Hi, the regional education authority is putting out a tender for small walking humanoid robots for its technical colleges, and I want us to bid. Students will program them at the desk and let them walk slowly, without support, on a level, dry lab floor. We'd make about 150 a year. The tender scores price and repair: parts and making have to stay under 1,600 euros a robot, and a college technician must be able to change any drive with hand tools.

It needs 25 powered axes: six in each leg, six in each arm counting the gripper, and one for the neck. Each hand carries 0.1 kg with the arm stretched out, at least 250 mm from shoulder to fingertip. The robot weighs 3 kg and goes back standing into a box of 650 x 400 x 250 mm. It'll be handled roughly, so the head has to take a 30 N push at the crown. The course software runs on the 8 GB Jetson Orin Nano kit, so that goes inside, along with a web camera that looks ahead. Leave a place for the colleges' own depth camera too, which is 42 mm wide and has a 1/4-20 tripod thread. Every joint's position must be logged 200 times a second.

The colleges already have chargers for 11.1 V three-cell lithium-ion packs with XT60 plugs. Packs are charged outside the robot, so students must be able to swap them without reaching the electronics. Plan on 80 W on average and at least 20 minutes of walking on a charge. The tender also insists on a stop button that cuts the power to every drive and leaves the computer running. After a stop, nothing may move until somebody deliberately starts it again.

# The design

**One leg sizes the drives**

The hard load case is one foot on the ground. I first need an honest mass. Twenty-five small servos come to 1.41 kg (23 at 55 g, two heavier ones at 74.5 g), the pack to 0.23 kg and the computer to 0.14 kg. With links, head, boards and wiring my estimate is 3.4 kg, so I size for that and not for the 3 kg asked.

Separate motors, gearboxes, encoders and drivers for 25 axes would break the budget and fill the limbs with wires. I take complete bus servos instead, each driving its joint directly. The STS3215 gives 2.9 N m at stall and 0.98 N m sustained at 12 V. An arm of 0.40 kg held out level, with its mass at half of the 284 mm reach, needs 0.40 x 9.81 x 0.142 = 0.56 N m. The payload adds 0.1 x 9.81 x 0.284 = 0.28 N m. That makes 0.84 N m at the shoulder, which is within the rating.

The hip's roll axis is different. Upright on one leg it holds about 2.96 kg at 89 mm, or 2.6 N m. The common servo falls to 2.3 N m at stall on an empty pack of 9.6 V, so it would drop the body. The STS3250 has the same outline and still gives 3.9 N m, so the two hip rolls get that one and all other joints stay alike. One kind of spare covers 23 axes, which suits the tender. In a deep crouch the ankle's 45 degrees put the knee 36 mm ahead of it, and 3.1 kg asks 1.1 N m there, so such a crouch on one leg can only be brief. The ankle can hold the mass centre about 29 mm off its axis for long (0.98 N m over 34 N).

**One joint, used everywhere**

I could hang each link on the servo's horn alone, but then the servo's small bearings take every sideways moment. Instead the tail of each case sits in a pocket of one link, and a fork of the other straddles the horn and a free idler disc opposite, 37.4 mm over both faces. The lugs are 5 mm thick. Ribs in the pocket leave 24.9 mm for a 24.7 mm case. That is closer than the 2 mm screws in their 2.3 mm holes, so the walls take the torque. Only the neck does without an idler.

Where two axes cross, I put the forks back to back. At the thigh the distance is 18.7 mm to the horn, 5 mm of lug and 15.6 mm for the next servo's nose to turn in, 39.3 mm in all. Short links keep the robot low enough for the box.

**A slanted hip**

The hip needs pitch, roll and yaw. With the pitch servo straight above the leg, its flange would stand 90 mm above the roll axis and stick out past the torso's side. I slant this branch by 40 degrees. The height hardly changes, 87.5 mm with the wedge that the slant needs, but both flanges fit side by side under the torso, and the legs stand 152 mm apart. The price is that a straight forward swing needs all three hip servos together, which is the controller's work.

At the ankle, a roll servo under the pitch servo would raise the whole leg. I put it 54 mm behind the leg, so the two axes lie only 24 mm apart in height. The foot would then hang from its rear end, so an acetal peg in the ankle block comes down in a bore of the foot's front upright and carries weight there.

**The head doesn't hang on its servo**

A 30 N push at the crown acts 169 mm above the neck servo's horn, which is 5 N m of tilt. Two thin ball bearings 9.2 mm apart under the torso's roof take it instead, with 30 x 157 / 9.2 = 510 N on the upper one and 480 N on the lower. The servo only turns the neck. The neck is hollow for the camera's lead. Behind the head's window a tilted tab with a 6.6 mm hole takes the depth camera's tripod screw.

**Links without moulds**

Links, head and torso come to 23 different shapes. Even at 3,000 euros a mould, that would be 460 euros a robot over the first 150. Bent aluminium would do for forks but not for pockets. So I print them all in PETG filament, with no tooling, and a college can be sent any single link. PLA softens near the 65 C at which the servos cut out; PETG keeps some margin. Printing asks for a flat face to start from and for layers that run along the load, so each bracket is shaped for its own print direction. Soles and finger pads are cut from 1 mm rubber sheet.

**What the torso has to hold**

The pack is three 21700 cells, 43 Wh, in a bay that opens to the back. Its end stands 12 mm out, where fingers grip it, under a cap with two screws. The bay's walls part it from the boards. The plug needs a slot 22 mm wide in them, and with the pack out a finger would fit through, so a hood printed with the torso closes the slot toward the boards. Its hole, 11.7 x 4.5 mm, lets only the two leads slide through. The computer sits inside the chest cover, and loops in its leads let the cover stand 100 mm off while it is plugged in. A 40 mm fan blows about 9 m3/h in at the back, and 30 W warm that air by some 10 K (3 W for each kelvin).

The stop button stands upright in a notch of the roof's rear corner, so a press pushes the robot down and not over. It drops a self-holding relay and with it two transistor switches in series, which feed all servos. They stay off until the start button is pressed. The computer has its own branch.

At 1 Mbit/s, one logging period of 5 ms carries about 500 bytes. Shared by 25 servos that is 20 bytes each for question, answer and command. I use two buses, one for the legs and one for arms and neck, which gives at least 38 bytes.

Each limb has a 15 A fuse and one flat loom, tied to every link that it passes. The loom crosses the shoulder's pitch and roll and the leg's pitch axes on the axis itself, and the other joints in loops. Every servo has its own tap, so no 3 A plug carries its neighbours' current.

**Order of assembly**

Boards, fan and buttons go into the open torso first. Each shoulder fork is screwed to its servo, passed out through the side opening and lowered into its pocket. Neck, head and hip mounts follow, then the computer with the chest cover, and the pack. Its two leads are threaded through the hood before the plug at the pack's end is soldered on. The limbs are built on the bench and hung on. The forks on the upright axes go on before the next servo, because their screws are reached through the space that it later fills.

**Check**

- Axes: met, 25.
- Box: met in size, 568 mm high, about 345 mm over the forearms' looms, 180 mm deep, against 650 x 400 x 250 mm. Without power the robot doesn't stand, so the box has to hold it upright.
- Mass: missed, about 3.4 kg against 3 kg. Drives, pack and computer alone take 1.78 kg, so the rest would have to lose a quarter; would the authority accept 3.4 kg?
- Reach and payload: met by calculation, 284 mm against 250 mm, and 0.84 N m against 0.98 N m.
- Walking: to be tested. The hip roll's 2.6 N m exceeds its sustained 1.57 N m, so long stands on one leg will heat it. The controller must lean the body over the foot, which brings it down to 1.8 N m, and keep such stands short.
- Push at the crown: bearing loads worked out, the printed seats to be tested.
- Computer and web camera: met, the 100 x 79 mm board lies in the 170 mm wide chest and the lens looks straight ahead. The depth camera has its place and a hole for its screw, but no lead is laid for it; one has to be added, down the neck to the free USB port.
- Logging at 200 a second: to be tested.
- Pack and chargers: voltage and plug met, 11.1 V and XT60; the swap takes a hex key for two screws. The shielding is met, since with the pack out the hood leaves only a hole 4.5 mm high toward the boards, too low for a finger.
- Average power: to be tested. About 6 A for the servos is 67 W, which leaves 13 W for a computer that can take 25 W. With 25 W it would be 92 W even before converter and fan, so I limit the computer, with all that its USB feeds, to 10 W. With about a tenth lost in the converter that is 11.1 W, and 12.1 W with the fan. That may slow the course software, which has to be tried at this limit.
- Walking time: 43 Wh at 80 W is 32 minutes, to be tested.
- Stop and restart: missed in one point, since the robot folds up after a stop (see below). The switching is to be tested on a bench supply. The model shows only the power board's plate and sockets, so relay, switches and fuses must be laid out first.
- Repair: to be tested. Screws hold every drive, but a yaw or wrist drive comes out only with the drives above and below it out of the way, an ankle roll drive only after its neighbour, a shoulder pitch drive only with the arm off and the chest open, and for the neck's drive the neck has to be pressed out of its bearings.
- Cost: not costed. Printing without moulds, one common servo and direct drive serve it. Before we bid, quotes for the parts and the hours of printing and assembly for 150 robots have to be added up against the 1,600 euros.

Some weak spots stay open. There are no brakes, so the robot folds up after a stop, when nothing may move. That need is missed: would the authority let it sink under its own weight? If not, the drives that carry weight need brakes. On a desk the folding robot could drop onto somebody's feet, so safe work at the desk is missed until there is a desk stand that holds the torso, with the feet in the air. Before release its grip and cost have to be worked out; the model still lacks it. The hip yoke twists by an estimated 2 degrees on one leg, although it is printed solid, so its column must become stiffer or the controller must correct the twist. The soles begin 55 mm from the middle, so the body must sway far over before a foot can lift. That takes 24 of the ankle roll's 25 degrees, so feet that reach further inward have to be drawn and tried.

design.py (build123d, millimetres) builds the pieces and their assembly, and ends with product, the parts list, where each made piece names the folder of its shop programs. Its other words: bodies: what moves as one, the first standing still; joins: how the copies of a body hold; joints: a tree, each at 0 in the pose drawn; cables: drawn only; order: each copy with the way it comes from, and how far; show: about six seconds of the product at work; yearly: how many are made in a year; spec: the ratings, loads, sizes and flows of such a product; drives: what moves each axis; tools: tool points with their payload; balances: it walks, flies, swims or balances. Part 1 of 3:

FILE: design.py
"""A humanoid of 25 axes, each a bus servo between printed links.

+x is the robot's left, -y its front. A limb's piece is drawn for the left side, about its upper joint or its servo.
"""
import functools
import math

from build123d import *


# Bus servo, STS3215 size, which the STS3250 shares. In its own frame the horn is at +z, the idler at -z, and the tail points to -x.
SERVO_NOSE, SERVO_TAIL, SERVO_W, SERVO_T, SERVO_R = 10.1, 35.1, 24.7, 32, 2.5
COVER_SEAM, COVER_STEP, SEAM_W = 9, 5, 0.6
RIDGE_W, RIDGE_H, RIDGE_END = 13.4, 1.2, 31
HORN_D, HORN_T, HORN_FACE, BOLT_CIRCLE, SHAFT_D, SHAFT_THREAD = 20, 3.4, 18.7, 14, 6, 6
SHAFT_END, POST_HEAD, POST_SUNK, SHAFT_PLAY = 4, (7.6, 1.3), 0.2, 0.1  # the shaft ends in the case; the idler runs on a post, under a screw's sunk head
CASE_HOLE_PITCH, CASE_HOLE_DEPTH, NOSE_HOLE = 20.5, 5.5, 8.3
TAIL_HOLE = {1: 29, -1: 32.75}  # from the axis, on the horn's and the idler's side
SOCKET_X, SOCKET_Y, SOCKET_DEPTH = -14.2, 5.4, 5
PLUG_GRIP = 0.02
PLUG_W, PLUG_T, PLUG_PROUD, PLUG_KEY = 9.9, 3.9, 1.5, (4, 0.7)  # Molex 5264, three pins

# Screws and their holes
M3_CLEAR, M3_HEAD_BORE, M3_SINK_D, M3_SINK_DEPTH = 3.3, 6.1, 6.72, 1.86  # ISO 7380 and ISO 10642 heads
M3_COARSE = 3.6  # ISO 273 coarse, where a screw joins two prints, whose holes stray from each other
M2_CLEAR, M2_HEAD_BORE, M2_PILOT = 2.3, 4.4, 1.6
INSERT_D, INSERT_L, INSERT_HOLE, INSERT_BOSS = 4, 5, 6.5, 9
HORN_GRIP, CASE_GRIP = 3, 2  # plastic under the screws' heads
LEAD_IN = 0.6
PILOT_D, PILOT_L = 6, 2.5  # printed pegs that locate the head, the hatch and the pelvis's pieces
PILOT_HOLE, PILOT_SLOT = 6.3, 7.5  # of two pegs, one stands in a hole and the other in a slot that points at it
FLANGE_INSERT_L, FLANGE_BOSS = 4, (8.4, 4.2)

# The pocket and the fork that all joints share
MOUTH, POCKET_END, POCKET_PLAY, FACE_PLAY = 17.6, 35.5, 0.2, 0.1
POCKET_HALF_W, POCKET_HALF_T = SERVO_W / 2 + POCKET_PLAY, SERVO_T / 2 + FACE_PLAY
GRIP_RIB_W, GRIP_RIB_AT, GRIP_RIB_PLAY = 4, 6, 0.1  # a push fit on the case's flanks; it is closer than the screws in their holes, so the walls take the torque
SLEEVE_HALF = 20.4  # over the walls that the case screws pass
SWEEP = 15.6  # the radius that a servo's nose needs
LUG_R, LUG_T = 11.5, 5
FORK = HORN_FACE + LUG_T  # the lugs lie on horn and idler; they spring by the 0.2 that a print strays
SEAT_H, SEAT_PLAY, SEAT_ARC = 0.8, 0.2, 100  # the crescent that a horn stops on
LEAD_WAY_W, LEAD_WAY_H, ARM_LEAD_WAY_H = 12.4, 9.5, 13  # for the leads, through a pocket's wall
TIE_W, TIE_T, TIE_HALF, TIE_RISE, TIE_HEAD = 2.5, 0.9, 3.2, 2.4, (4.2, 2.9, 3)  # a 2.5 mm cable tie round a loom
TIE_BRIDGE, TIE_DEPTH, TIE_PLAY, TIE_AT = 1.8, 3.1, 0.25, 26  # its slot lies flush in the link, so far down a servo's tail

# Torso, about the middle of its underside
TORSO_Z, TORSO_W, TORSO_H = 282.5, 170, 143
CHEST_Y, SEAM_Y, BACK_Y = -65, -45, 57
CHEST_R, TORSO_TOP_R, TORSO_BOTTOM_R = 20, 5, 15
WALL, DECK, SHOULDER_WALL = 2.2, 3, 5  # sides and back; floor and roof; round the shoulder openings
OPENING_HALF, OPENING_Z, OPENING_R, OPENING_TOP_HALF, OPENING_BEND_Z = 39, (79.5, 137.5), 10, 31, 118
SHOULDER_POCKET_DEPTH, POCKET_WALL, CHEEK_T, CHEEK_ROOT = 12, 3, 7, 6  # the pocket's inner wall is low, its cheeks reach the opening's sill
LIP_L, LIP_T, LIP_PLAY = 3, 1.6, 0.25
CHEST_OPEN = 100  # how far the computer's leads let the cover stand off, to be plugged in and to reach the fuses
TAB_X, TAB_Y, TAB_W, TAB_H = 48, -38, 12, 7.5
VENT_Y, VENT_SLOT, VENT_PITCH, VENT_COUNT = -33, (3, 14), 6, 11  # in the roof, over the computer
LEG_LEAD_HOLE, LEG_LEAD_AT, GROMMET = 13, (45, 31), (16, 1.5, 2.4)  # the grommet's flange, its thickness and the bore

# What the torso holds
BATTERY, BATTERY_Z = (65.5, 76, 26.5), 22.5  # three 21700 cells abreast, with their tabs, protection board and wrap
BATTERY_PROUD, BAY_PLAY, BAY_END_PLAY, BAY_LEAD_IN = 12, 0.5, 0.6, 1.5  # its end stands out of the back, where fingers grip it
BAY_FRONT = BACK_Y + BATTERY_PROUD - BATTERY[1] - BAY_END_PLAY - WALL
XT60, XT60_BASE, XT60_NOSE, XT60_PITCH, XT60_PIN = (15.8, 16, 8.2), 8, (13.4, 7.5, 6), 7.2, 3.6
XT60_Z = (BATTERY[2] + XT60[2]) / 2 + 0.6  # on top of the pack, from its middle
PLUG_WAY_W, PLUG_WAY_L, PLUG_WAY_TOP = 22, 30, 45.5
HOOD_HOLE = 4.5  # the height of the hole that the pack's two leads slide through, side by side
HATCH_W, HATCH_Z, HATCH_T, HATCH_SCREW_X, HATCH_PILOT_AT = 88, (4.5, 49), 3, 38.5, (24, 43.5)
POST_D, POST_H, PCB_T = 5.5, 4, 1.6
BACK_POST_H = 4.1  # the back wall's posts, like the fan's collar, end on a whole layer of the torso's print
BOARD, BOARD_HOLES, BOARD_Z = (86, 54), (78, 46), 76.5
# The power board's connectors: length, width and height of the socket, and the height of the plug's head
CONNECTORS = {"XT60": (15.8, 8.2, 9, 8), "MR30": (11.6, 5.4, 8, 7), "VH": (7.9, 8.5, 9.4, 5), "XH2": (7.4, 5.8, 7, 3), "XH4": (12.4, 5.8, 7, 3)}
SHROUD_WALL, SHROUD_FLOOR = 0.8, 1.5
BOARD_SOCKETS = {"battery": ("XT60", 0, -21.5), "right leg": ("MR30", -30, -22), "right arm": ("MR30", -17.7, -22), "left arm": ("MR30", 17.7, -22), "left leg": ("MR30", 30, -22),
                 "neck": ("MR30", 27, 4.5), "switch": ("VH", 21.5, 21), "converter": ("VH", 31, 21), "stop": ("XH2", -31.5, 22), "start": ("XH2", -22.5, 22),
                 "status": ("XH4", -28, 14), "fan": ("XH2", -38, -14), "leg bus": ("XH2", 38, -14), "upper bus": ("XH2", 38, 4.5)}
VH_PITCH, XH_PITCH, MR30_PITCH = 3.96, 2.5, 3.5
SOCKET_PINS = {"XT60": (2, XT60_PITCH, 4.5), "MR30": (3, MR30_PITCH, 1.9), "VH": (2, VH_PITCH, 1.7), "XH2": (2, XH_PITCH, 1), "XH4": (4, XH_PITCH, 1)}  # how many, their pitch and their holes
MODULE_HOLE, COMPUTER_HOLE = 2.5, 2.75
ADAPTER, ADAPTER_HOLES, LEG_ADAPTER_AT, UPPER_ADAPTER_AT = (33, 42), (28, 37), (62, 30.5), (36, 121.5)
CONVERTER, CONVERTER_HOLES, CONVERTER_X = (43, 21), (37, 15), -12
IMU, IMU_HOLES, IMU_X = (20, 21), (15, 15), 23
COMPUTER, COMPUTER_HOLES, COMPUTER_Z = (100, 79), (86, 58), 82  # Jetson Orin Nano carrier
USB_A, USB_A_HEAD, USB_STACK = (12, 4.5, 9), (15, 7.5, 18), (4, 12)  # nose and head of a plug, and the heights of a double port
USB_C, USB_C_HEAD = (8.3, 2.5, 5), (11, 6, 12)
BARREL, BARREL_HEAD, BARREL_Z = (5.5, 9), (9, 18), 6
HEADER_PLUG, HEADER_GRIP = (6.6, 52, 9), 6
FAN, FAN_T, FAN_BORE, FAN_HOLES, FAN_AT = 40, 10, 38, 32, (-62, 29)  # a 40 x 10 fan, holes on 32
FAN_HOLE, FAN_PILOT, FAN_COLLAR, GRILLE_D, GRILLE_SLOT, GRILLE_PITCH, GRILLE_COUNT = 3.2, 2.3, 7.1, 36, 3.5, 5, 7
# The stop button stands upright in a notch of the roof's right rear corner, so that pressing it doesn't topple the robot
STOP_NOTCH, STOP_DECK, STOP_AT, STOP_HOLE = (-39, 28.5, 122), 4, (-68, 44), 16.2  # panel hole for a 16 mm button, IEC 60947-5-1
SWITCH_AT, SWITCH_BODY, SWITCH_HOLE = (-31, 111), (19, 12.7), (19.2, 12.9)  # cut-out for a 21 x 15 snap-in rocker
START_AT, START_HOLE = (0, 122), 8.2  # for a push button with an M8 thread

# Neck and head, the head about the middle of its chin
NECK_Y, NECK_SERVO_Z, NECK_D, NECK_FLARE, NECK_BORE, NECK_PLAY = 2.4, 98, 33, 5, 14, 0.5
NECK_BEARING, INNER_RING_D, OUTER_RING_BORE, BEARING_PRESS = (25, 32, 4), 27.4, 30.2, 0.04  # 6705, where its rings end, and the seats' interference, to which printing adds a tenth
UPPER_BEARING, UPPER_INNER_RING_D, UPPER_OUTER_RING_BORE = (30, 37, 4), 32.4, 35.2  # 6706, whose seat lets the 6705 pass, and where its rings end
BEARING_FLOOR, BEARING_SUNK, BEARING_LEAD_IN = 1.6, 0.2, 0.4  # under the lower bearing; of the upper one, under the roof; of both seats
NECK_MOUNT_W, NECK_MOUNT_T, NECK_MOUNT_SCREWS, NECK_SLEEVE_HALF = 50, 15, 40, 17.5
NECK_LEAD_WAY, DRIVER_HOLE = (10, 6), 7
NECK_HORN_TURN, HEAD_SCREW_X, HEAD_PILOT_Y, HEAD_FLOOR = 45, 13.2, 13, 4.8
HEAD_Z, HEAD_W, HEAD_H, HEAD_D = 448, 150, 120, 55
CHIN_HALF, CHEEK_Z, CHEEK_R, CROWN_R, FACE_R = 25, 40, 30, 20, 5
FACE_T, HEAD_WALL = 3.6, 2.4
WINDOW, WINDOW_Z, WINDOW_R, SILL_RISE = (85, 52), 68.5, 10, 2.4
LENS_HOLE, LENS_Z = 11, 17.7
MOUNT_W, MOUNT_T, MOUNT_L, MOUNT_TILT, MOUNT_ROOT_Z, MOUNT_HOLE, MOUNT_HOLE_AT = 20, 5, 30, 31, 40.5, 6.6, 21.5  # takes the 1/4-20 screw of a camera narrower than the window, such as a 42 mm D405
CAMERA, CAMERA_HOLES = (25, 25), (21, 21)

# Arm
ARM_X, SHOULDER_Z, SHOULDER_RISE = 132, 379.5, 10
SHOULDER_SERVO_X = TORSO_W / 2 - SHOULDER_WALL - POCKET_HALF_T
SHOULDER_REACH = ARM_X - SHOULDER_SERVO_X
BRIDGE_TOP, BRIDGE_HALF, YOKE_X, YOKE_R, GUSSET_TOE, ROOF_END, ROOF_T = 26.5, 15.5, 42.6, 5, 24.4, 7, 1.6
LOOM_GROOVE, LOOM_RAMP, BRIDGE_TIES = 3.4, (34, 44), (-10, 26)  # in the bridge's top, clear of the opening's sill at any pitch
YAW_DROP, ELBOW_DROP, WRIST_DROP = 66, 41, 66
CRADLE_HALF, COLUMN_FRONT, COLUMN_SLOPE_END, COLUMN_FOOT = 18, 22.5, 44, 21
TONGUE_R = 4  # at the root of the yaw and wrist forks' flanges
ARM_HALF, ARM_FRONT, ELBOW_TOP, ELBOW_APRON = 16.2, 20.5, 22, 29.6
FOREARM_HALF, FOREARM_HALF_D, FOREARM_COLUMN, FOREARM_STEP = 21, 17.5, 22, (17.8, 41.7)
FOREARM_GROOVE = (1.5, 6)  # its depth at the top and at the foot of the slope
GRIP_IN, GRIP_DROP, FINGER_L = 12.4, 47, 64
WEB_IN, WEB_OUT, PALM_R, PALM_SHOULDER, PALM_NECK, PALM_WALL, PALM_CORNER = 12.9, 18.4, 5, 29.2, 6, 6, 4
KNUCKLE, KNUCKLE_T, FIXED_ROOT_W, FINGER_ROOT, FINGER_HALF, TIP_HALF, TIP_X, TIP_GAP = 23, 4.8, 6.7, (-3, 7), 10, 8.5, 17.5, 0.3
TIP_W = 1.8  # four beads wide instead of a sharp point
FINGER_BEND, FINGER_BULGE, FIXED_BULGE = (9.5, 19), 2, 3.8
FIXED_ROOT_X, FIXED_TIP_X = SERVO_TAIL - GRIP_IN - FIXED_ROOT_W, TIP_X + TIP_GAP - GRIP_IN
PAD, PAD_R, PAD_T, PAD_SUNK, PAD_FROM_TIP = (32, 14), 2, 1, 0.5, 4

# Leg
LEG_X, HIP_Z, HIP_SLANT, HIP_LINK = 76, 195, 40, 51
HIP_YAW_Z, KNEE_Z, ANKLE_Z, ANKLE_ROLL_Z, ANKLE_ROLL_Y = 149.3, 110, 59, 35, 54
PELVIS_PLATE, PELVIS_R, PELVIS_RIB, RIB_ROOT = (65, 44.6, 3), 7.5, 6, 2.2
PELVIS_SCREWS, PELVIS_PILOT_X = ((14, 56), 14), 46
HIP_MOUTH, HIP_HALF_D, FLANGE_T, FLANGE_HALF_D, FLANGE_R, FLANGE_SCREW = 19.6, 18, 4, 27, 4, (10.5, 22.7)
GUSSET_H, GUSSET_MID, GUSSET_SIDE = 7, 12, 5.3
LINK_HALF, YOKE_HALF, YOKE_GAP, YOKE_FILLET, YOKE_SLOPE = 15.5, 16, 0.6, 4, (1.5, 9)
YOKE_ROOT, YOKE_ROOT_R, YOKE_PLAY = 2, 3, 0.4  # the lugs thicken inward toward their roots, and the trough between them clears the case
THIGH_FRONT, THIGH_APRON, THIGH_WAIST, KNEE_ROOT_R, KNEE_RELIEF = 22.8, 11, 14.5, 2, (5, 2)
SHIN_HALF_D = 16.3
ANKLE_HALF, ANKLE_FRONT, ANKLE_BACK, ANKLE_MOUTH = 21, 16, 15, 17
PEG_D, PEG_HEAD, PEG_BORE, PEG_PLAY = 8, (11, 1.2), 13.6, 0.2
PEG_DROP = (PEG_BORE - PEG_D) / 2 - PEG_PLAY
FOOT, FOOT_OUT, FOOT_R, FOOT_EDGE, SOLE_T = (85, 180, 10), 17, 20, 4.5, 1
UPRIGHT_R, UPRIGHT_FLARE, UPRIGHT_GAP = 12, 15, 0.5

LEFT_ARM_YAW, RIGHT_GRIP_OPEN = 5, 4

X, Y, Z = Vector(1, 0, 0), Vector(0, 1, 0), Vector(0, 0, 1)
CUT = Mode.SUBTRACT


def seat(origin, nose, horn):
    """A frame with its x along nose and its z along horn: where a servo, a screw or a board lies."""
    return Location(Plane(origin, x_dir=nose, z_dir=horn))


# The servos' seats, each in the piece that holds the case
NECK_SEAT = seat((0, NECK_Y, NECK_SERVO_Z), -Y, Z)
SHOULDER_SEATS = {s: seat((s * SHOULDER_SERVO_X, 0, SHOULDER_Z - TORSO_Z), Z, X * s) for s in (1, -1)}
ARM_ROLL_SEAT, ARM_YAW_SEAT = seat((0, 0, 0), Z, -Y), seat((0, 0, -YAW_DROP), -Y, -Z)
ELBOW_SEAT, WRIST_SEAT = seat((0, 0, 0), Z, -X), seat((0, 0, -WRIST_DROP), -X, -Z)
GRIP_SEATS = {s: seat((-s * GRIP_IN, 0, -GRIP_DROP), X * -s, -Y) for s in (1, -1)}
HIP_PITCH_SEAT, HIP_ROLL_SEAT = seat((0, 0, 0), -Z, X), seat((0, 0, 0), -Z, -Y)
HIP_YAW_SEAT, KNEE_SEAT = seat((0, 0, HIP_YAW_Z - HIP_Z), -Y, -Z), seat((0, 0, 0), Z, X)
ANKLE_SEATS = {s: seat((0, 0, 0), Z, X * s) for s in (1, -1)}
ANKLE_ROLL_SEAT = seat((0, ANKLE_ROLL_Y, ANKLE_ROLL_Z - ANKLE_Z), -Z, Y)
BRANCH = Pos(LEG_X, 0, HIP_Z) * Rot(0, -HIP_SLANT, 0)  # the left hip link; its z climbs to the pelvis

# The boards' seats: the underside of each, with z away from its posts
BACK_POST_Y, BAY_POST_Y = BACK_Y - WALL - BACK_POST_H, BAY_FRONT - POST_H
BOARD_SEAT = seat((0, BACK_POST_Y, BOARD_Z), X, -Y)
ADAPTER_SEATS = {bus: seat((x, BACK_POST_Y, z), way, -Y) for bus, (x, z), way in (("leg bus", LEG_ADAPTER_AT, -X), ("upper bus", UPPER_ADAPTER_AT, Z))}
SOCKET_SEATS = {name: BOARD_SEAT * Pos(u, v, PCB_T) for name, (_, u, v) in BOARD_SOCKETS.items()}
FAN_SEAT = seat((FAN_AT[0], BACK_Y - WALL - FAN_COLLAR, FAN_AT[1]), X, -Y)
STOP_SEAT = Pos(*STOP_AT, STOP_NOTCH[2])
CONVERTER_SEAT, IMU_SEAT = (seat((x, BAY_POST_Y, BATTERY_Z), X, -Y) for x in (CONVERTER_X, IMU_X))
COMPUTER_SEAT = seat((0, CHEST_Y + WALL + POST_H + 1, COMPUTER_Z), -X, Y)
CAMERA_SEAT = seat((0, -HEAD_D / 2 + FACE_T + POST_H, LENS_Z), -X, Y)
BATTERY_SEAT = Pos(0, BACK_Y + BATTERY_PROUD - BATTERY[1] / 2, BATTERY_Z)
XT60_SEAT = Pos(0, BATTERY[1] / 2 - XT60_BASE, XT60_Z)  # in the pack: the face that its plug stops on
HORN_SPOTS = [(0, 0), (BOLT_CIRCLE / 2, 0), (0, BOLT_CIRCLE / 2), (-BOLT_CIRCLE / 2, 0), (0, -BOLT_CIRCLE / 2)]
IDLER_SPOTS = HORN_SPOTS[1:]  # its middle belongs to the case and takes no screw of the fork


def on_slope(start, end, distance, outward):
    """A frame on a slanted face, that far from start: x runs toward end, z leaves the face on the side outward."""
    way = (Vector(end) - Vector(start)).normalized()
    return seat(Vector(start) + way * distance, way, outward - way * outward.dot(way))


def on_tail(servo, wall, distance=TIE_AT):
    """A frame on a sleeve's wall on the idler's side: x runs down the tail."""
    return servo * seat((-distance, 0, -wall), -X, -Z)


# The cable ties' seats, each in its link: the loom runs along x, on the face z = 0
SHOULDER_TIES = {s: on_tail(at, SLEEVE_HALF, 29) for s, at in SHOULDER_SEATS.items()}
FORK_TIES = [Pos(x, 0, BRIDGE_TOP - LOOM_GROOVE) for x in BRIDGE_TIES]
CRADLE_TIE = on_slope((0, SLEEVE_HALF, -MOUTH), (0, POCKET_END, -COLUMN_SLOPE_END), 11, Y)
COLUMN_TIES = {s: seat((s * CRADLE_HALF, (COLUMN_FRONT + POCKET_END) / 2, -YAW_DROP - 6), -Z, X * s) for s in (1, -1)}
UPPER_ARM_TIES = {s: seat((s * FORK, -10, -28.5), -Y, X * s) for s in (1, -1)}
FOREARM_TIE = on_slope((FOREARM_HALF - FOREARM_GROOVE[0], 0, -MOUTH), (POCKET_END - FOREARM_GROOVE[1], 0, -COLUMN_SLOPE_END), 11, X)
PALM_TIES = {s: seat((s * 12.5, SLEEVE_HALF, -42), -Z, Y) for s in (1, -1)}
HIP_CRADLE_TIE = on_tail(HIP_PITCH_SEAT, SLEEVE_HALF, 25)
HIP_LINK_TIE = on_slope((-FORK, 0, SERVO_TAIL), (-LINK_HALF, 0, MOUTH), 8, -X)
YOKE_TIES = {s: seat((-s * YOKE_HALF, 27, HIP_YAW_Z - HIP_Z + 12), -Z, X * -s) for s in (1, -1)}
THIGH_TIES = {s: seat((-s * FORK, -7, 1 - FORK), -Z, X * -s) for s in (1, -1)}
SHIN_TIE = on_tail(KNEE_SEAT, FORK)
ANKLE_TIES = {s: on_tail(at, ANKLE_HALF) for s, at in ANKLE_SEATS.items()}

# The rubber pads' seats, in the left palm and in the moving finger
PALM_PAD, FINGER_PAD = (on_slope(tip, root, PAD_FROM_TIP + PAD[0] / 2, way) * Pos(0, 0, -PAD_SUNK) for tip, root, way in (
    ((FIXED_TIP_X, 0, -GRIP_DROP - FINGER_L), (FIXED_ROOT_X, 0, -GRIP_DROP - KNUCKLE), -X), ((TIP_X, 0, -FINGER_L), (FINGER_ROOT[1], 0, -KNUCKLE), X)))


def corners_of(width, height):
    return [(u * width / 2, v * height / 2) for u in (1, -1) for v in (1, -1)]


# ---------------------------------------------------------------- sketches and features

def outline(*corners):
    """A sketch through corners (u, v), or (u, v, radius) where one is rounded."""
    with BuildSketch() as sketch:
        Polygon(*[c[:2] for c in corners], align=None)
        for u, v, *radius in corners:
            if radius:
                fillet(sketch.vertices().sort_by_distance((u, v, 0))[0], radius[0])
    return sketch.sketch


def both_sides(*corners):
    """These corners, and their mirror images in u on the way back."""
    return [*corners, *[(-c[0], *c[1:]) for c in reversed(corners)]]


def oblong(u0, u1, v0, v1, *radius):
    return outline((u0, v0, *radius), (u1, v0, *radius), (u1, v1, *radius), (u0, v1, *radius))


def discs(d, *spots):
    with BuildSketch() as sketch:
        with Locations(*(spots or [(0, 0)])):
            Circle(d / 2)
    return sketch.sketch


def slots(length, width, spots, angle=0):
    with BuildSketch() as sketch:
        with Locations(*spots):
            SlotOverall(length, width, rotation=angle)
    return sketch.sketch


def lug(centre, *corners, radius=LUG_R):
    """A round end about centre, with tangents to the first and last of the corners, which run anticlockwise."""
    def touch(corner, way):
        arm = Vector(corner) - Vector(centre)
        return Vector(centre) + arm.normalized().rotate(Axis.Z, way * math.degrees(math.acos(radius / arm.length))) * radius

    start, end = touch(corners[0], -1), touch(corners[-1], 1)
    with BuildSketch() as sketch:
        with BuildLine():
            Polyline(start, *corners, end)
            TangentArc(end, start, tangent=end - Vector(corners[-1]))
        make_face()
    return sketch.sketch


def hexagon(flats, *spots):
    with BuildSketch() as sketch:
        with Locations(*(spots or [(0, 0)])):
            RegularPolygon(flats / 2, 6, major_radius=False)
    return sketch.sketch


def tongue(half, inner, outer):
    """A fork's flange: a lug on a wall that lies from inner to outer toward -y. It is narrow, to pass the servo's leads."""
    with BuildSketch() as sketch:
        add(outline(*both_sides((half, -outer), (half, -inner), (LUG_R, -inner, TONGUE_R), (LUG_R, 0))))
        Circle(LUG_R)
    return sketch.sketch


def prism(axis, sketch, start, end, mode=Mode.ADD, at=Location()):
    """Extrudes a sketch along an axis of the frame at. Along x it is drawn in (y, z), along y in (x, z), along z in (x, y)."""
    plane, way = {"x": (Plane.YZ, X), "y": (Plane.XZ, Y), "z": (Plane.XY, Z)}[axis]
    extrude(at * Pos(way * start) * plane.location * sketch, amount=end - start, dir=toward(at, way), mode=mode)


def toward(frame, way):
    """A direction of that frame, in the frame round it."""
    return (frame * Pos(way)).position - frame.position


def funnel(at, d, depth=LEAD_IN):
    """A 45 degree lead-in or countersink to a hole of d, whose mouth is at the origin and opens to +z."""
    with Locations(at):
        Cone(d / 2, d / 2 + depth, depth, align=(Align.CENTER, Align.CENTER, Align.MAX), mode=CUT)


def sunk_hole(at, depth):
    """For an M3 ISO 10642 screw whose head lies flush at the origin."""
    prism("z", discs(M3_COARSE), -depth, 0, CUT, at)
    funnel(at, M3_COARSE, (M3_SINK_D - M3_COARSE) / 2 + 0.15)


def pilot(at):
    """A peg with a lead-in"""
    prism("z", discs(PILOT_D), -0.5, PILOT_L - LEAD_IN, at=at)
    with Locations(at * Pos(0, 0, PILOT_L)):
        Cone(PILOT_D / 2, PILOT_D / 2 - LEAD_IN, LEAD_IN, align=(Align.CENTER, Align.CENTER, Align.MAX))


def pilot_holes(hole, slot):
    """For two pegs: the hole places the piece, and the slot only keeps it from turning"""
    angle = math.degrees(math.atan2(slot[1] - hole[1], slot[0] - hole[0]))
    with BuildSketch() as sketch:
        add(discs(PILOT_HOLE, hole))
        add(slots(PILOT_SLOT, PILOT_HOLE, [slot], angle))
    return sketch.sketch


def insert_hole(at, depth=INSERT_HOLE, roof=None):
    """For an M3 heat-set insert. One that is printed lying is pointed toward roof, so that it needs no support"""
    prism("z", discs(INSERT_D), -depth, 0, CUT, at)
    if roof is not None:
        eaves = math.copysign(INSERT_D / 2 * math.sqrt(0.5), toward(at, Y).dot(roof))
        prism("z", outline((0, 0), (eaves, eaves), (0, 2 * eaves), (-eaves, eaves)), -depth, 0, CUT, at)


def posts(at, holes, height=POST_H):
    """Four posts under a board, with pilots for tapping screws"""
    prism("z", discs(POST_D, *corners_of(*holes)), -height - 0.5, 0, at=at)
    prism("z", discs(M2_PILOT, *corners_of(*holes)), -POST_H - 1, 0, CUT, at)


def panel(length, width, *radius):
    return oblong(-length / 2, length / 2, -width / 2, width / 2, *radius)


def tie_slots(*seats, depth=TIE_DEPTH):
    """Two slits with a tunnel between them, which a cable tie is threaded through"""
    inner, outer = TIE_HALF - 0.1, TIE_HALF + TIE_T + TIE_PLAY
    for at in seats:
        prism("x", outline(*both_sides((outer, -depth), (outer, 0), (inner, 0), (inner, -TIE_BRIDGE))), -TIE_W / 2 - TIE_PLAY, TIE_W / 2 + TIE_PLAY, CUT, at)


def pad_recess(at):
    """Locates a rubber pad; its sides slope, so that they print without support"""
    loft([at * Pos(0, 0, z) * panel(PAD[0] + 2 * more, PAD[1] + 2 * more, PAD_R + more) for z, more in ((0, POCKET_PLAY), (PAD_T, POCKET_PLAY + 1.5 * PAD_T))], ruled=True, mode=CUT)


def servo_pocket(at, mouth=MOUTH, end=POCKET_END + 0.5, reach=(10, 10), lead_way=0, open_end=True):
    """The sleeve for a servo's tail, with a lead-in, ribs that guide its flanks, grooves whose ends stop the case's ridges, and holes for its screws.
    reach: how far the counterbores run on the horn's and the idler's side; 0 for no screws there.
    lead_way: the height of a tunnel for the leads. open_end: the sleeve ends with the tail."""
    section = lambda more: oblong(-POCKET_HALF_W - more, POCKET_HALF_W + more, -POCKET_HALF_T - more, POCKET_HALF_T + more)
    prism("x", section(0), -end, -mouth, CUT, at)
    loft([at * Plane.YZ.offset(-mouth - depth).location * section(LEAD_IN - depth) for depth in (0, LEAD_IN)], ruled=True, mode=CUT)
    for way in (1, -1):
        flank, wall, tail = way * (SERVO_W / 2 + GRIP_RIB_PLAY), way * POCKET_HALF_W, -SERVO_TAIL + SERVO_R / 2
        rib = outline((tail, wall), (tail, flank), (-mouth - 2 * LEAD_IN, flank), (-mouth - LEAD_IN, wall))
        for z in (GRIP_RIB_AT, -GRIP_RIB_AT):
            prism("z", rib, z - GRIP_RIB_W / 2, z + GRIP_RIB_W / 2, at=at)
    groove_w, groove_t = RIDGE_W / 2 + POCKET_PLAY, SERVO_T / 2 + RIDGE_H + POCKET_PLAY
    prism("x", oblong(-groove_w, groove_w, -groove_t, groove_t), -RIDGE_END, -mouth, CUT, at)
    if lead_way:
        prism("x", oblong(-LEAD_WAY_W / 2, LEAD_WAY_W / 2, -SERVO_T / 2 - lead_way, 0), -end, -MOUTH, CUT, at)
    for side, length in zip((1, -1), reach):
        if length:
            spots = [(-TAIL_HOLE[side], way * CASE_HOLE_PITCH / 2) for way in (1, -1)]
            floor = SERVO_T / 2 + CASE_GRIP
            run_out = POCKET_END - TAIL_HOLE[-1]  # the counterbores next to the tail open to its end
            heads = discs(M2_HEAD_BORE, *spots) if side > 0 or not open_end else slots(M2_HEAD_BORE + run_out, M2_HEAD_BORE, [(x - run_out / 2, y) for x, y in spots])
            prism("z", discs(M2_CLEAR, *spots), 0, side * floor, CUT, at)
            prism("z", heads, side * floor, side * (floor + length), CUT, at)


def horn_seats(at, reach=(10, 10)):
    """In both lugs of a fork whose root lies toward +x: a lead-in, the crescent that the horn stops on, and the counterbored screw holes."""
    with BuildSketch(mode=Mode.PRIVATE) as crescent:
        Circle(LUG_R - 0.1)
        Circle(HORN_D / 2 + SEAT_PLAY, mode=CUT)
        spread = HORN_D * math.tan(math.radians(SEAT_ARC / 2))
        Polygon((0, 0), (HORN_D, -spread), (HORN_D, spread), align=None, mode=Mode.INTERSECT)
    for side, length in zip((1, -1), reach):
        floor = HORN_FACE + HORN_GRIP
        ramp = outline((-HORN_D / 2 - SEAT_PLAY, side * HORN_FACE), (-UPRIGHT_R - 0.2, side * HORN_FACE), (-UPRIGHT_R - 0.2, side * (HORN_FACE + LEAD_IN)))
        prism("y", ramp, -HORN_D / 2, HORN_D / 2, CUT, at)
        prism("z", crescent.sketch, side * (HORN_FACE - SEAT_H), side * (HORN_FACE + 0.5), at=at)
        prism("z", discs(M3_CLEAR, *HORN_SPOTS), side * HORN_FACE, side * floor, CUT, at)
        prism("z", discs(M3_HEAD_BORE, *HORN_SPOTS), side * floor, side * (floor + length), CUT, at)


def fork_lugs(axis, sketch):
    for side in (1, -1):
        prism(axis, sketch, side * HORN_FACE, side * FORK)


# ---------------------------------------------------------------- arm

def make_shoulder_fork():
    """Straddles the pitch servo inside the torso, and the roll servo outside."""
    roll = (SHOULDER_REACH, SHOULDER_RISE)
    with BuildPart() as part:
        prism("x", lug((0, 0), *both_sides((LUG_R, SHOULDER_RISE), (BRIDGE_HALF, SWEEP - 0.6), (BRIDGE_HALF, BRIDGE_TOP))), -FORK, YOKE_X + 1)
        prism("y", outline((-HORN_FACE, -LUG_R), (HORN_FACE, -LUG_R), (HORN_FACE, SWEEP, 2), (-HORN_FACE, SWEEP, 2)), -FORK, FORK, CUT)
        prism("y", outline((GUSSET_TOE, -LUG_R), (YOKE_X + 1, -LUG_R), (YOKE_X + 1, SHOULDER_RISE)), -FORK, FORK, CUT)
        with BuildPart() as yoke:
            lug_top, roof = SHOULDER_RISE + LUG_R, SHOULDER_REACH - ROOF_END
            prism("y", outline((YOKE_X, SHOULDER_RISE), roll, (SHOULDER_REACH, lug_top), (roof + 1, lug_top, 2), (roof, BRIDGE_TOP - 1), (roof - 1, BRIDGE_TOP),
                               (YOKE_X, BRIDGE_TOP)), -FORK, FORK)
            fillet(yoke.edges().filter_by(Axis.Z).group_by(Axis.X)[0], YOKE_R)
            prism("y", discs(2 * LUG_R, roll), -FORK, FORK)
            prism("y", discs(2 * SWEEP, roll), -HORN_FACE, HORN_FACE, CUT)
            prism("y", oblong(roof - 1, SHOULDER_REACH, SHOULDER_RISE, BRIDGE_TOP - ROOF_T), -HORN_FACE, HORN_FACE, CUT)
        floor, (ramp, ramp_end) = BRIDGE_TOP - LOOM_GROOVE, LOOM_RAMP
        prism("y", outline((-FORK, BRIDGE_TOP), (-FORK, floor - 3), (3 - FORK, floor), (ramp, floor), (ramp_end, BRIDGE_TOP)), -LEAD_WAY_W / 2, LEAD_WAY_W / 2, CUT)  # the loom's groove
        tie_slots(*FORK_TIES)
        horn_seats(seat((0, 0, 0), Z, X), reach=(YOKE_X - HORN_FACE, 3))
        horn_seats(seat((SHOULDER_REACH, 0, SHOULDER_RISE), Z, -Y))
    return part.part


def make_shoulder_cradle():
    """Holds the roll servo upright and, in the column behind the arm, the yaw servo."""
    bottom = -YAW_DROP - COLUMN_FOOT
    with BuildPart() as part:
        prism("x", outline((-SLEEVE_HALF, -MOUTH), (-SLEEVE_HALF, -POCKET_END), (COLUMN_FRONT, -POCKET_END, 2), (COLUMN_FRONT, bottom),
                           (POCKET_END, bottom), (POCKET_END, -COLUMN_SLOPE_END), (SLEEVE_HALF, -MOUTH)), -CRADLE_HALF, CRADLE_HALF)
        servo_pocket(ARM_ROLL_SEAT, reach=(5, 18), open_end=False)
        servo_pocket(ARM_YAW_SEAT, mouth=COLUMN_FRONT, reach=(5, 25), lead_way=ARM_LEAD_WAY_H)
        tie_slots(CRADLE_TIE, *COLUMN_TIES.values())
    return part.part


def make_upper_arm():
    """A fork on the yaw servo, crossed by the elbow's fork."""
    flange = tongue(ARM_HALF, SWEEP, ARM_FRONT)
    roof = SWEEP - ELBOW_DROP
    with BuildPart() as part:
        prism("z", oblong(-FORK, FORK, -ARM_FRONT, 0), roof, -ELBOW_TOP)
        prism("z", oblong(-FORK, FORK, -ARM_FRONT, -SWEEP), -ELBOW_APRON, roof)
        fork_lugs("x", lug((0, -ELBOW_DROP), (0, -ELBOW_TOP), (-ARM_FRONT, -ELBOW_TOP), (-ARM_FRONT, -ELBOW_APRON)))
        fillet(part.edges().filter_by(Axis.Y).group_by(Axis.Z)[-1], 2)
        prism("z", oblong(-ARM_HALF, ARM_HALF, -ARM_FRONT, -SWEEP), -ELBOW_TOP, FORK)
        prism("z", flange, HORN_FACE, FORK)
        prism("z", flange, roof, -HORN_FACE)
        horn_seats(seat((0, 0, 0), -Y, -Z), reach=(5, 3))
        horn_seats(seat((0, 0, -ELBOW_DROP), Z, X))
        tie_slots(*UPPER_ARM_TIES.values())
    return part.part


def make_forearm():
    """Holds the elbow servo upright and, in its outer column, the wrist servo."""
    bottom, (step_x, step_z) = -WRIST_DROP - COLUMN_FOOT, FOREARM_STEP
    with BuildPart() as part:
        prism("y", outline((-FOREARM_HALF, -MOUTH), (-FOREARM_HALF, -POCKET_END), (step_x, -POCKET_END, 2), (step_x, -step_z, 1), (FOREARM_COLUMN, -step_z, 1),
                           (FOREARM_COLUMN, bottom), (POCKET_END, bottom), (POCKET_END, -COLUMN_SLOPE_END), (FOREARM_HALF, -MOUTH)), -FOREARM_HALF_D, FOREARM_HALF_D)
        prism("y", outline((FOREARM_HALF - FOREARM_GROOVE[0], -MOUTH), (POCKET_END - FOREARM_GROOVE[1], -COLUMN_SLOPE_END), (POCKET_END, -COLUMN_SLOPE_END), (POCKET_END, -MOUTH)),
              -LEAD_WAY_W / 2, LEAD_WAY_W / 2, CUT)
        servo_pocket(ELBOW_SEAT, reach=(5, 18), open_end=False)
        servo_pocket(WRIST_SEAT, mouth=FOREARM_COLUMN, reach=(5, 25), lead_way=LEAD_WAY_H)
        tie_slots(FOREARM_TIE)
    return part.part


def claw(root_back, root_pad, tip_back, tip_pad, bulge):
    """A finger from the side: a straight pad and a bowed back."""
    with BuildSketch() as sketch:
        with BuildLine():
            Polyline(root_back, root_pad, tip_pad, tip_back)
            SagittaArc(tip_back, root_back, bulge)
        make_face()
    return sketch.sketch


@functools.cache
def make_left_palm():
    """A fork on the wrist servo, the gripper servo's pocket and the fixed finger."""
    outer, mouth = SERVO_TAIL - GRIP_IN, MOUTH - GRIP_IN
    roof, floor = -GRIP_DROP + POCKET_HALF_W, -GRIP_DROP - POCKET_HALF_W - PALM_WALL
    root, tip, tip_x = -GRIP_DROP - KNUCKLE, -GRIP_DROP - FINGER_L, FIXED_TIP_X
    pad_x, scoop = FIXED_ROOT_X, PALM_SHOULDER - HORN_FACE
    with BuildPart() as part:
        prism("y", outline((-WEB_OUT, -HORN_FACE), (-WEB_OUT, roof), (mouth, roof, PALM_CORNER), (mouth, floor), (pad_x, floor, 4), (pad_x, root), (outer, root),
                           (outer, -PALM_SHOULDER), (PALM_NECK, -PALM_SHOULDER, scoop - 0.2), (PALM_NECK, -HORN_FACE)), -SLEEVE_HALF, SLEEVE_HALF)
        shoulder = [e for e in part.edges() if abs(e.center().Y) > SLEEVE_HALF - 0.1 and PALM_NECK - 0.1 < e.center().X < outer - 0.1 and e.center().Z > -PALM_SHOULDER - 0.1]
        fillet(shoulder, PALM_R - 0.5)
        prism("z", discs(2 * LUG_R), -PALM_SHOULDER - 1, -HORN_FACE)
        prism("z", oblong(-WEB_OUT, -WEB_IN, -SLEEVE_HALF, SLEEVE_HALF), -HORN_FACE, FORK)
        prism("z", discs(2 * SWEEP), -HORN_FACE, HORN_FACE, CUT)
        prism("z", tongue(SLEEVE_HALF, WEB_IN, WEB_OUT), HORN_FACE, FORK, at=Rot(0, 0, -90))
        fillet(part.edges().filter_by(Axis.Z).group_by(Axis.X)[0], PALM_R)
        prism("y", claw((outer, root), (pad_x, root), (tip_x + TIP_W, tip), (tip_x, tip), -FIXED_BULGE), -FINGER_HALF, FINGER_HALF)
        prism("y", oblong(mouth - PALM_CORNER, mouth, -GRIP_DROP, roof), -POCKET_HALF_T - LEAD_IN, POCKET_HALF_T + LEAD_IN, CUT)
        servo_pocket(GRIP_SEATS[1], reach=(5, 5))
        horn_seats(seat((0, 0, 0), -X, -Z), reach=(-floor - HORN_FACE, 3))
        prism("z", oblong(0, BOLT_CIRCLE / 2, -M3_HEAD_BORE / 2, M3_HEAD_BORE / 2), floor, -GRIP_DROP, CUT)  # opens the driver's way, which would leave feather edges
        tie_slots(PALM_TIES[1])
        pad_recess(PALM_PAD)
    return part.part


def make_right_palm():
    with BuildPart() as part:
        add(mirror(make_left_palm(), Plane.YZ, mode=Mode.PRIVATE))
    return part.part


def make_finger():
    """The moving finger, a fork on the gripper servo."""
    (back, pad), (first, second) = FINGER_ROOT, FINGER_BEND
    half = [(FORK, -KNUCKLE), (FINGER_HALF + 2, -KNUCKLE - first), (FINGER_HALF, -KNUCKLE - second), (TIP_HALF, -FINGER_L)]
    with BuildPart() as part:
        prism("y", claw((back, -KNUCKLE), (pad, -KNUCKLE), (TIP_X - TIP_W, -FINGER_L), (TIP_X, -FINGER_L), FINGER_BULGE), -FORK, FORK)
        prism("x", outline(*both_sides(*half)), -FORK, FORK, Mode.INTERSECT)
        prism("y", lug((0, 0), (back, -KNUCKLE), (pad, -KNUCKLE)), -FORK, FORK)
        prism("x", outline((-HORN_FACE, KNUCKLE_T - KNUCKLE, 2), (HORN_FACE, KNUCKLE_T - KNUCKLE, 2), (HORN_FACE, FORK), (-HORN_FACE, FORK)), -FORK, FORK, CUT)
        horn_seats(seat((0, 0, 0), -Z, Y))
        pad_recess(FINGER_PAD)
    return part.part


def make_finger_pad():
    """Rubber sheet on both fingers, so that round things aren't squeezed out"""
    with BuildPart() as part:
        with BuildSketch():
            RectangleRounded(*PAD, PAD_R)
        extrude(amount=PAD_T)
    return part.part


# ---------------------------------------------------------------- leg

FLANGE_SPOTS = corners_of(2 * FLANGE_SCREW[0], 2 * FLANGE_SCREW[1])
FLANGE_SEAT = Pos(0, 0, -TORSO_Z) * BRANCH * Pos(0, 0, HIP_LINK + SERVO_TAIL + FLANGE_T)  # where cradle and mount meet
PELVIS_SPOTS = [(x, way * PELVIS_SCREWS[1]) for x in PELVIS_SCREWS[0] for way in (1, -1)]


def make_hip_mount():
    """Half of the pelvis: a plate under the torso, a slanted plate with inserts for the cradle, and a rib between them."""
    width, depth, thick = PELVIS_PLATE
    with BuildPart() as part:
        prism("z", oblong(-SLEEVE_HALF, width / 2, -FLANGE_HALF_D, FLANGE_HALF_D), 0, thick, at=FLANGE_SEAT)
        prism("z", oblong(-SLEEVE_HALF, width / 2, -PELVIS_RIB / 2, PELVIS_RIB / 2), 0, width, at=FLANGE_SEAT)
        prism("x", outline(*both_sides((PELVIS_RIB / 2, -thick - RIB_ROOT), (PELVIS_RIB / 2 + RIB_ROOT, -thick))), 0, width / 2)
        prism("x", outline(*both_sides((PELVIS_RIB / 2 + RIB_ROOT, thick), (PELVIS_RIB / 2, thick + RIB_ROOT))), -SLEEVE_HALF, width / 2, at=FLANGE_SEAT)
        prism("z", discs(FLANGE_BOSS[0], *FLANGE_SPOTS), 0, FLANGE_BOSS[1], at=FLANGE_SEAT)
        prism("z", oblong(POCKET_PLAY, width, -width, width), -width, -thick, Mode.INTERSECT)
        prism("z", oblong(POCKET_PLAY, width, -depth / 2, depth / 2, PELVIS_R), -thick, 0)
        prism("z", discs(INSERT_D, *FLANGE_SPOTS), 0, FLANGE_BOSS[1], CUT, FLANGE_SEAT)
        pilot(FLANGE_SEAT * Rot(180, 0, 0))
        prism("z", discs(PILOT_HOLE, (PELVIS_PILOT_X, 0)), -thick, 0, CUT)
        prism("z", discs(M3_SINK_D + 0.6, *PELVIS_SPOTS), -width, -thick, CUT)  # the driver's way
        for x, y in PELVIS_SPOTS:
            sunk_hole(seat((x, y, -thick), X, -Z), thick)
    return part.part


def make_hip_cradle():
    """Holds the slanted pitch servo; its ribbed flange is bolted to the hip mount."""
    gusset = outline((-HIP_HALF_D, SERVO_TAIL - GUSSET_H), (HIP_HALF_D, SERVO_TAIL - GUSSET_H), (FLANGE_HALF_D - FLANGE_R, SERVO_TAIL), (FLANGE_R - FLANGE_HALF_D, SERVO_TAIL))
    with BuildPart() as part:
        prism("z", oblong(-SLEEVE_HALF, SLEEVE_HALF, -HIP_HALF_D, HIP_HALF_D), HIP_MOUTH, SERVO_TAIL)
        prism("z", oblong(-SLEEVE_HALF, SLEEVE_HALF, -FLANGE_HALF_D, FLANGE_HALF_D, FLANGE_R), SERVO_TAIL, SERVO_TAIL + FLANGE_T)
        for start, end in ((-SLEEVE_HALF, GUSSET_SIDE - SLEEVE_HALF), (-GUSSET_MID / 2, GUSSET_MID / 2), (SLEEVE_HALF - GUSSET_SIDE, SLEEVE_HALF)):
            prism("x", gusset, start, end)
        servo_pocket(HIP_PITCH_SEAT, mouth=HIP_MOUTH, end=POCKET_END, reach=(5, 5), open_end=False)
        prism("z", discs(M3_COARSE, *FLANGE_SPOTS), SERVO_TAIL, SERVO_TAIL + FLANGE_T, CUT)
        prism("z", discs(PILOT_HOLE), SERVO_TAIL, SERVO_TAIL + FLANGE_T, CUT)
        tie_slots(HIP_CRADLE_TIE)
    return part.part


def make_hip_link():
    """Holds the roll servo; its fork straddles the pitch servo."""
    top = SERVO_TAIL
    with BuildPart() as part:
        half = [(LINK_HALF, -SLEEVE_HALF), (FORK, -LUG_R), (FORK, LUG_R), (LINK_HALF, SLEEVE_HALF)]
        prism("z", outline(*half, *[(-x, -y) for x, y in half]), MOUTH, top)
        prism("y", outline((-LINK_HALF, MOUTH), (LINK_HALF, MOUTH), (FORK, top), (-FORK, top)), -FORK, FORK, Mode.INTERSECT)
        fork_lugs("x", lug((0, HIP_LINK), (-LUG_R, top), (LUG_R, top)))
        servo_pocket(HIP_ROLL_SEAT, reach=(5, 5))
        prism("y", oblong(-RIDGE_W / 2 - POCKET_PLAY, RIDGE_W / 2 + POCKET_PLAY, RIDGE_END - 1, top), 0, SLEEVE_HALF, CUT)  # the notch on the idler's side
        horn_seats(seat((0, 0, HIP_LINK), -Z, X))
        tie_slots(HIP_LINK_TIE)
    return part.part


def make_hip_yoke():
    """A fork on the roll servo, whose plate carries the torque to the column behind the thigh, which holds the yaw servo."""
    yaw, trough = HIP_YAW_Z - HIP_Z, SERVO_T / 2 + YOKE_PLAY
    under, bottom = yaw + FORK + YOKE_GAP, yaw - SLEEVE_HALF
    with BuildPart() as part:
        prism("x", outline((-FORK, -SWEEP), (-FORK, under), (MOUTH, under), (MOUTH, bottom), (POCKET_END, bottom),
                           (POCKET_END, -SWEEP - YOKE_SLOPE[1]), (FORK, -SWEEP - YOKE_SLOPE[0]), (FORK, -SWEEP)), -YOKE_HALF, YOKE_HALF)
        half = [(YOKE_HALF, -SWEEP), (LUG_R, -SWEEP, YOKE_FILLET), (LUG_R, 0)]
        prism("y", outline(*both_sides((YOKE_HALF, under), *half)), -FORK, FORK)
        # The lugs' fillets run along the plate as two ribs, with a trough between them for the servo's nose and a seat for each disc
        prism("x", outline(*both_sides((HORN_FACE - YOKE_ROOT, YOKE_FILLET - SWEEP, YOKE_ROOT_R), (HORN_FACE, 0))), -YOKE_HALF, YOKE_HALF, CUT)
        prism("y", discs(2 * SWEEP), -trough, trough, CUT)
        prism("y", discs(HORN_D + 2 * SEAT_PLAY), -HORN_FACE, HORN_FACE, CUT)
        fork_lugs("y", discs(2 * LUG_R))
        servo_pocket(HIP_YAW_SEAT, reach=(5, 15), lead_way=LEAD_WAY_H)
        prism("z", oblong(-LEAD_WAY_W / 2, LEAD_WAY_W / 2, FORK + 2, POCKET_END), yaw + POCKET_HALF_T, 0, CUT)
        horn_seats(seat((0, 0, 0), -Z, Y))
        prism("z", discs(M3_HEAD_BORE, *IDLER_SPOTS), under, -LUG_R, CUT)  # the way to the thigh's screws
        tie_slots(*YOKE_TIES.values(), depth=YOKE_HALF - POCKET_HALF_W)
    return part.part

def make_thigh():
    """A fork on the yaw servo, crossed by the knee's fork."""
    knee = KNEE_Z - HIP_YAW_Z
    flange = lug((0, 0), *both_sides((-THIGH_WAIST, 0), (-FORK, 0), (-FORK, -THIGH_FRONT)))
    with BuildPart() as part:
        prism("z", oblong(-FORK, FORK, -THIGH_FRONT, -SWEEP), -FORK, FORK)
        fork_lugs("z", flange)
        prism("x", outline((LUG_R - KNEE_RELIEF[0], -FORK), (LUG_R, -FORK), (LUG_R, KNEE_RELIEF[1] - FORK)), -HORN_FACE, HORN_FACE, CUT)
        fork_lugs("x", lug((0, knee), (0, -FORK), (-THIGH_FRONT, -FORK), (-THIGH_FRONT, knee + THIGH_APRON)))
        with BuildPart():  # rounds the roots of the knee's lugs
            prism("z", oblong(-FORK, FORK, -THIGH_FRONT, 0), -FORK - KNEE_ROOT_R, -FORK)
            prism("y", oblong(-HORN_FACE, HORN_FACE, knee, -FORK, KNEE_ROOT_R), -THIGH_FRONT, 0, CUT)
        horn_seats(seat((0, 0, 0), -Y, -Z), reach=(3, 3))
        horn_seats(seat((0, 0, knee), Z, X))
        tie_slots(*THIGH_TIES.values())
    return part.part


def make_shin():
    """Holds the knee servo; its fork straddles the ankle's pitch servo."""
    ankle = ANKLE_Z - KNEE_Z
    with BuildPart() as part:
        prism("z", oblong(-FORK, FORK, -SHIN_HALF_D, SHIN_HALF_D), -SERVO_TAIL, -MOUTH)
        fork_lugs("x", lug((0, ankle), *both_sides((SHIN_HALF_D, ankle + 1), (SHIN_HALF_D, -SERVO_TAIL))))
        servo_pocket(KNEE_SEAT)
        horn_seats(seat((0, 0, ankle), Z, X))
        tie_slots(SHIN_TIE)
    return part.part


PEG_SEAT = seat((0, -POCKET_HALF_W, ANKLE_ROLL_Z - PEG_DROP - ANKLE_Z), X, -Y)


@functools.cache
def make_left_ankle():
    """Holds the pitch servo upright, and the roll servo behind it, tail up."""
    roll = ANKLE_ROLL_Z - ANKLE_Z
    front, low, high = ANKLE_ROLL_Y - SLEEVE_HALF, roll + MOUTH, roll + SERVO_TAIL
    upright = ANKLE_ROLL_Y - FORK - 1
    with BuildPart() as part:
        prism("z", oblong(-ANKLE_HALF, ANKLE_HALF, -ANKLE_FRONT, ANKLE_BACK), -POCKET_END, -ANKLE_MOUTH)
        # The strut climbs over the foot's middle upright and stays under the shin's swing
        prism("x", outline((ANKLE_BACK - 1, -ANKLE_MOUTH), (ANKLE_BACK - 1, -POCKET_END), (ANKLE_BACK + 1, -POCKET_END), (upright, roll + 2), (upright, low), (ANKLE_ROLL_Y + SLEEVE_HALF, low),
                           (ANKLE_ROLL_Y + SLEEVE_HALF, high), (front + 2, high), (front, high - 2), (front, 4), (FORK, -2)), -YOKE_HALF, YOKE_HALF)
        servo_pocket(ANKLE_SEATS[1], mouth=ANKLE_MOUTH, reach=(5, 5))
        servo_pocket(ANKLE_ROLL_SEAT, reach=(5, 5))
        prism("z", discs(PEG_D + POCKET_PLAY), 0, ANKLE_FRONT, CUT, PEG_SEAT)
        prism("z", discs(PEG_HEAD[0] + 2 * POCKET_PLAY), -POCKET_PLAY, PEG_HEAD[1], CUT, PEG_SEAT)
        tie_slots(ANKLE_TIES[1], depth=ANKLE_HALF - POCKET_HALF_T - RIDGE_H)
    return part.part


def make_right_ankle():
    with BuildPart() as part:
        add(mirror(make_left_ankle(), Plane.YZ, mode=Mode.PRIVATE))
    return part.part


PEG_L = ANKLE_FRONT - POCKET_HALF_W + UPRIGHT_GAP + LUG_T - 0.5


def make_ankle_peg():
    """Comes down on the floor of the bore in the foot's front upright when the leg takes weight. The pitch servo traps its head."""
    head_r, head_t = PEG_HEAD[0] / 2, PEG_HEAD[1]
    with BuildPart() as part:
        with BuildSketch(Plane.XZ):
            Polygon((0, 0), (head_r, 0), (head_r, head_t), (PEG_D / 2, head_t), (PEG_D / 2, PEG_L - LEAD_IN), (PEG_D / 2 - LEAD_IN, PEG_L), (0, PEG_L), align=None)
        revolve(axis=Axis.Z)
    return part.part


def foot_plan(inset=0):
    return oblong(FOOT_OUT - FOOT[0] / 2 + inset, FOOT_OUT + FOOT[0] / 2 - inset, inset - FOOT[1] / 2, FOOT[1] / 2 - inset, FOOT_R - inset)


def upright(face, way):
    """One of the foot's lugs. It is flat at y = face, and flares to both sides and toward way."""
    top, wide, back = FOOT[2], UPRIGHT_R + UPRIGHT_FLARE + 1, face + way * LUG_T
    far = back + way * (UPRIGHT_FLARE + 1)
    half = [(wide, top - 1), (wide, top), (UPRIGHT_R, top, UPRIGHT_FLARE), (UPRIGHT_R, ANKLE_ROLL_Z)]
    with BuildPart(mode=Mode.PRIVATE) as part:
        prism("y", outline(*both_sides(*half)), face, far)
        prism("y", discs(2 * UPRIGHT_R, (0, ANKLE_ROLL_Z)), face, far)
        prism("x", outline((face, top - 1), (far, top - 1), (far, top), (back, top, UPRIGHT_FLARE), (back, ANKLE_Z), (face, ANKLE_Z)), -wide, wide, Mode.INTERSECT)
    return part.part


@functools.cache
def make_left_foot():
    front = -ANKLE_FRONT - UPRIGHT_GAP
    with BuildPart() as part:
        prism("z", foot_plan(), SOLE_T, FOOT[2])
        fillet(part.edges().group_by(Axis.Z)[0], FOOT_EDGE)
        for face, way in ((front, -1), (ANKLE_ROLL_Y - HORN_FACE, -1), (ANKLE_ROLL_Y + HORN_FACE, 1)):
            add(upright(face, way))
        prism("z", foot_plan(), 0, ANKLE_Z, Mode.INTERSECT)
        prism("y", discs(PEG_BORE, (0, ANKLE_ROLL_Z)), front - LUG_T, front, CUT)
        funnel(seat((0, front, ANKLE_ROLL_Z), X, Y), PEG_BORE, 0.4)
        horn_seats(seat((0, ANKLE_ROLL_Y, ANKLE_ROLL_Z), -Z, Y))  # a straight ball-end driver reaches the idler's screws through the front bore, 2 degrees off their axes
    return part.part


def make_right_foot():
    with BuildPart() as part:
        add(mirror(make_left_foot(), Plane.YZ, mode=Mode.PRIVATE))
    return part.part


SOLE, SOLE_R = (FOOT[0] - 2 * FOOT_EDGE, FOOT[1] - 2 * FOOT_EDGE), FOOT_R - FOOT_EDGE


def make_sole():
    """Rubber sheet under the foot"""
    with BuildPart() as part:
        with BuildSketch():
            RectangleRounded(*SOLE, SOLE_R)
        extrude(amount=SOLE_T)
    return part.part


# ---------------------------------------------------------------- torso, neck and head

TAB_SEATS = [seat((s * TAB_X, TAB_Y, z), X, way) for z, way in ((0, -Z), (TORSO_H, Z)) for s in (1, -1)]  # the chest's screws
HATCH_SEATS = [seat((s * HATCH_SCREW_X, BACK_Y, BATTERY_Z), X, Y) for s in (1, -1)]
HATCH_PILOTS = [(s * HATCH_PILOT_AT[0], HATCH_PILOT_AT[1]) for s in (1, -1)]
NECK_MOUNT_SEATS = [Pos(x, NECK_Y + y, TORSO_H) for x, y in corners_of(NECK_MOUNT_SCREWS, NECK_MOUNT_SCREWS)]  # its screws, in the roof
BEARING_Z = (TORSO_H - DECK - NECK_MOUNT_T + BEARING_FLOOR, TORSO_H - DECK - BEARING_SUNK - UPPER_BEARING[2])  # the floors of the lower and the upper seat
BEARING_SEATS = [Pos(0, NECK_Y, z) for z in BEARING_Z]
PELVIS_SEATS = [seat((s * x, y, 0), X, -Z) for s in (1, -1) for x, y in PELVIS_SPOTS]
HEAD_SEATS, HEAD_PILOTS = [Pos(s * HEAD_SCREW_X, 0, 0) for s in (1, -1)], [(0, s * HEAD_PILOT_Y) for s in (1, -1)]
NECK_L = HEAD_Z - TORSO_Z - NECK_SERVO_Z - HORN_FACE


def torso_section(side=0.0, deck=0.0):
    half, low, high = TORSO_W / 2 - side, TORSO_BOTTOM_R - deck, max(TORSO_TOP_R - side, 1)
    return outline((-half, deck, low), (half, deck, low), (half, TORSO_H - deck, high), (-half, TORSO_H - deck, high))


def bay_section(more):
    return oblong(-BATTERY[0] / 2 - more, BATTERY[0] / 2 + more, BATTERY_Z - BATTERY[2] / 2 - more, BATTERY_Z + BATTERY[2] / 2 + more, 1 + max(more, 0))


def plug_way(more=0.0):
    """Over the pack, for its plug, which comes out with it"""
    return oblong(-PLUG_WAY_W / 2 - more, PLUG_WAY_W / 2 + more, BATTERY_Z, PLUG_WAY_TOP + more, 2 + more)


def grille():
    """Upright slots that fill a circle"""
    with BuildSketch() as sketch:
        for k in range(GRILLE_COUNT):
            u = (k - (GRILLE_COUNT - 1) / 2) * GRILLE_PITCH
            add(slots(2 * math.sqrt((GRILLE_D / 2) ** 2 - u ** 2), GRILLE_SLOT, [(u, 0)], 90))
    return sketch.sketch


def shoulder_opening():
    low, high = OPENING_Z
    with BuildSketch() as sketch:
        with BuildLine():
            FilletPolyline((-OPENING_HALF, OPENING_BEND_Z), (-OPENING_HALF, low), (OPENING_HALF, low), (OPENING_HALF, OPENING_BEND_Z), radius=OPENING_R)
            for way in (1, -1):
                TangentArc((way * OPENING_HALF, OPENING_BEND_Z), (way * OPENING_TOP_HALF, high), tangent=(0, 1))
            Line((-OPENING_TOP_HALF, high), (OPENING_TOP_HALF, high))
        make_face()
    return sketch.sketch
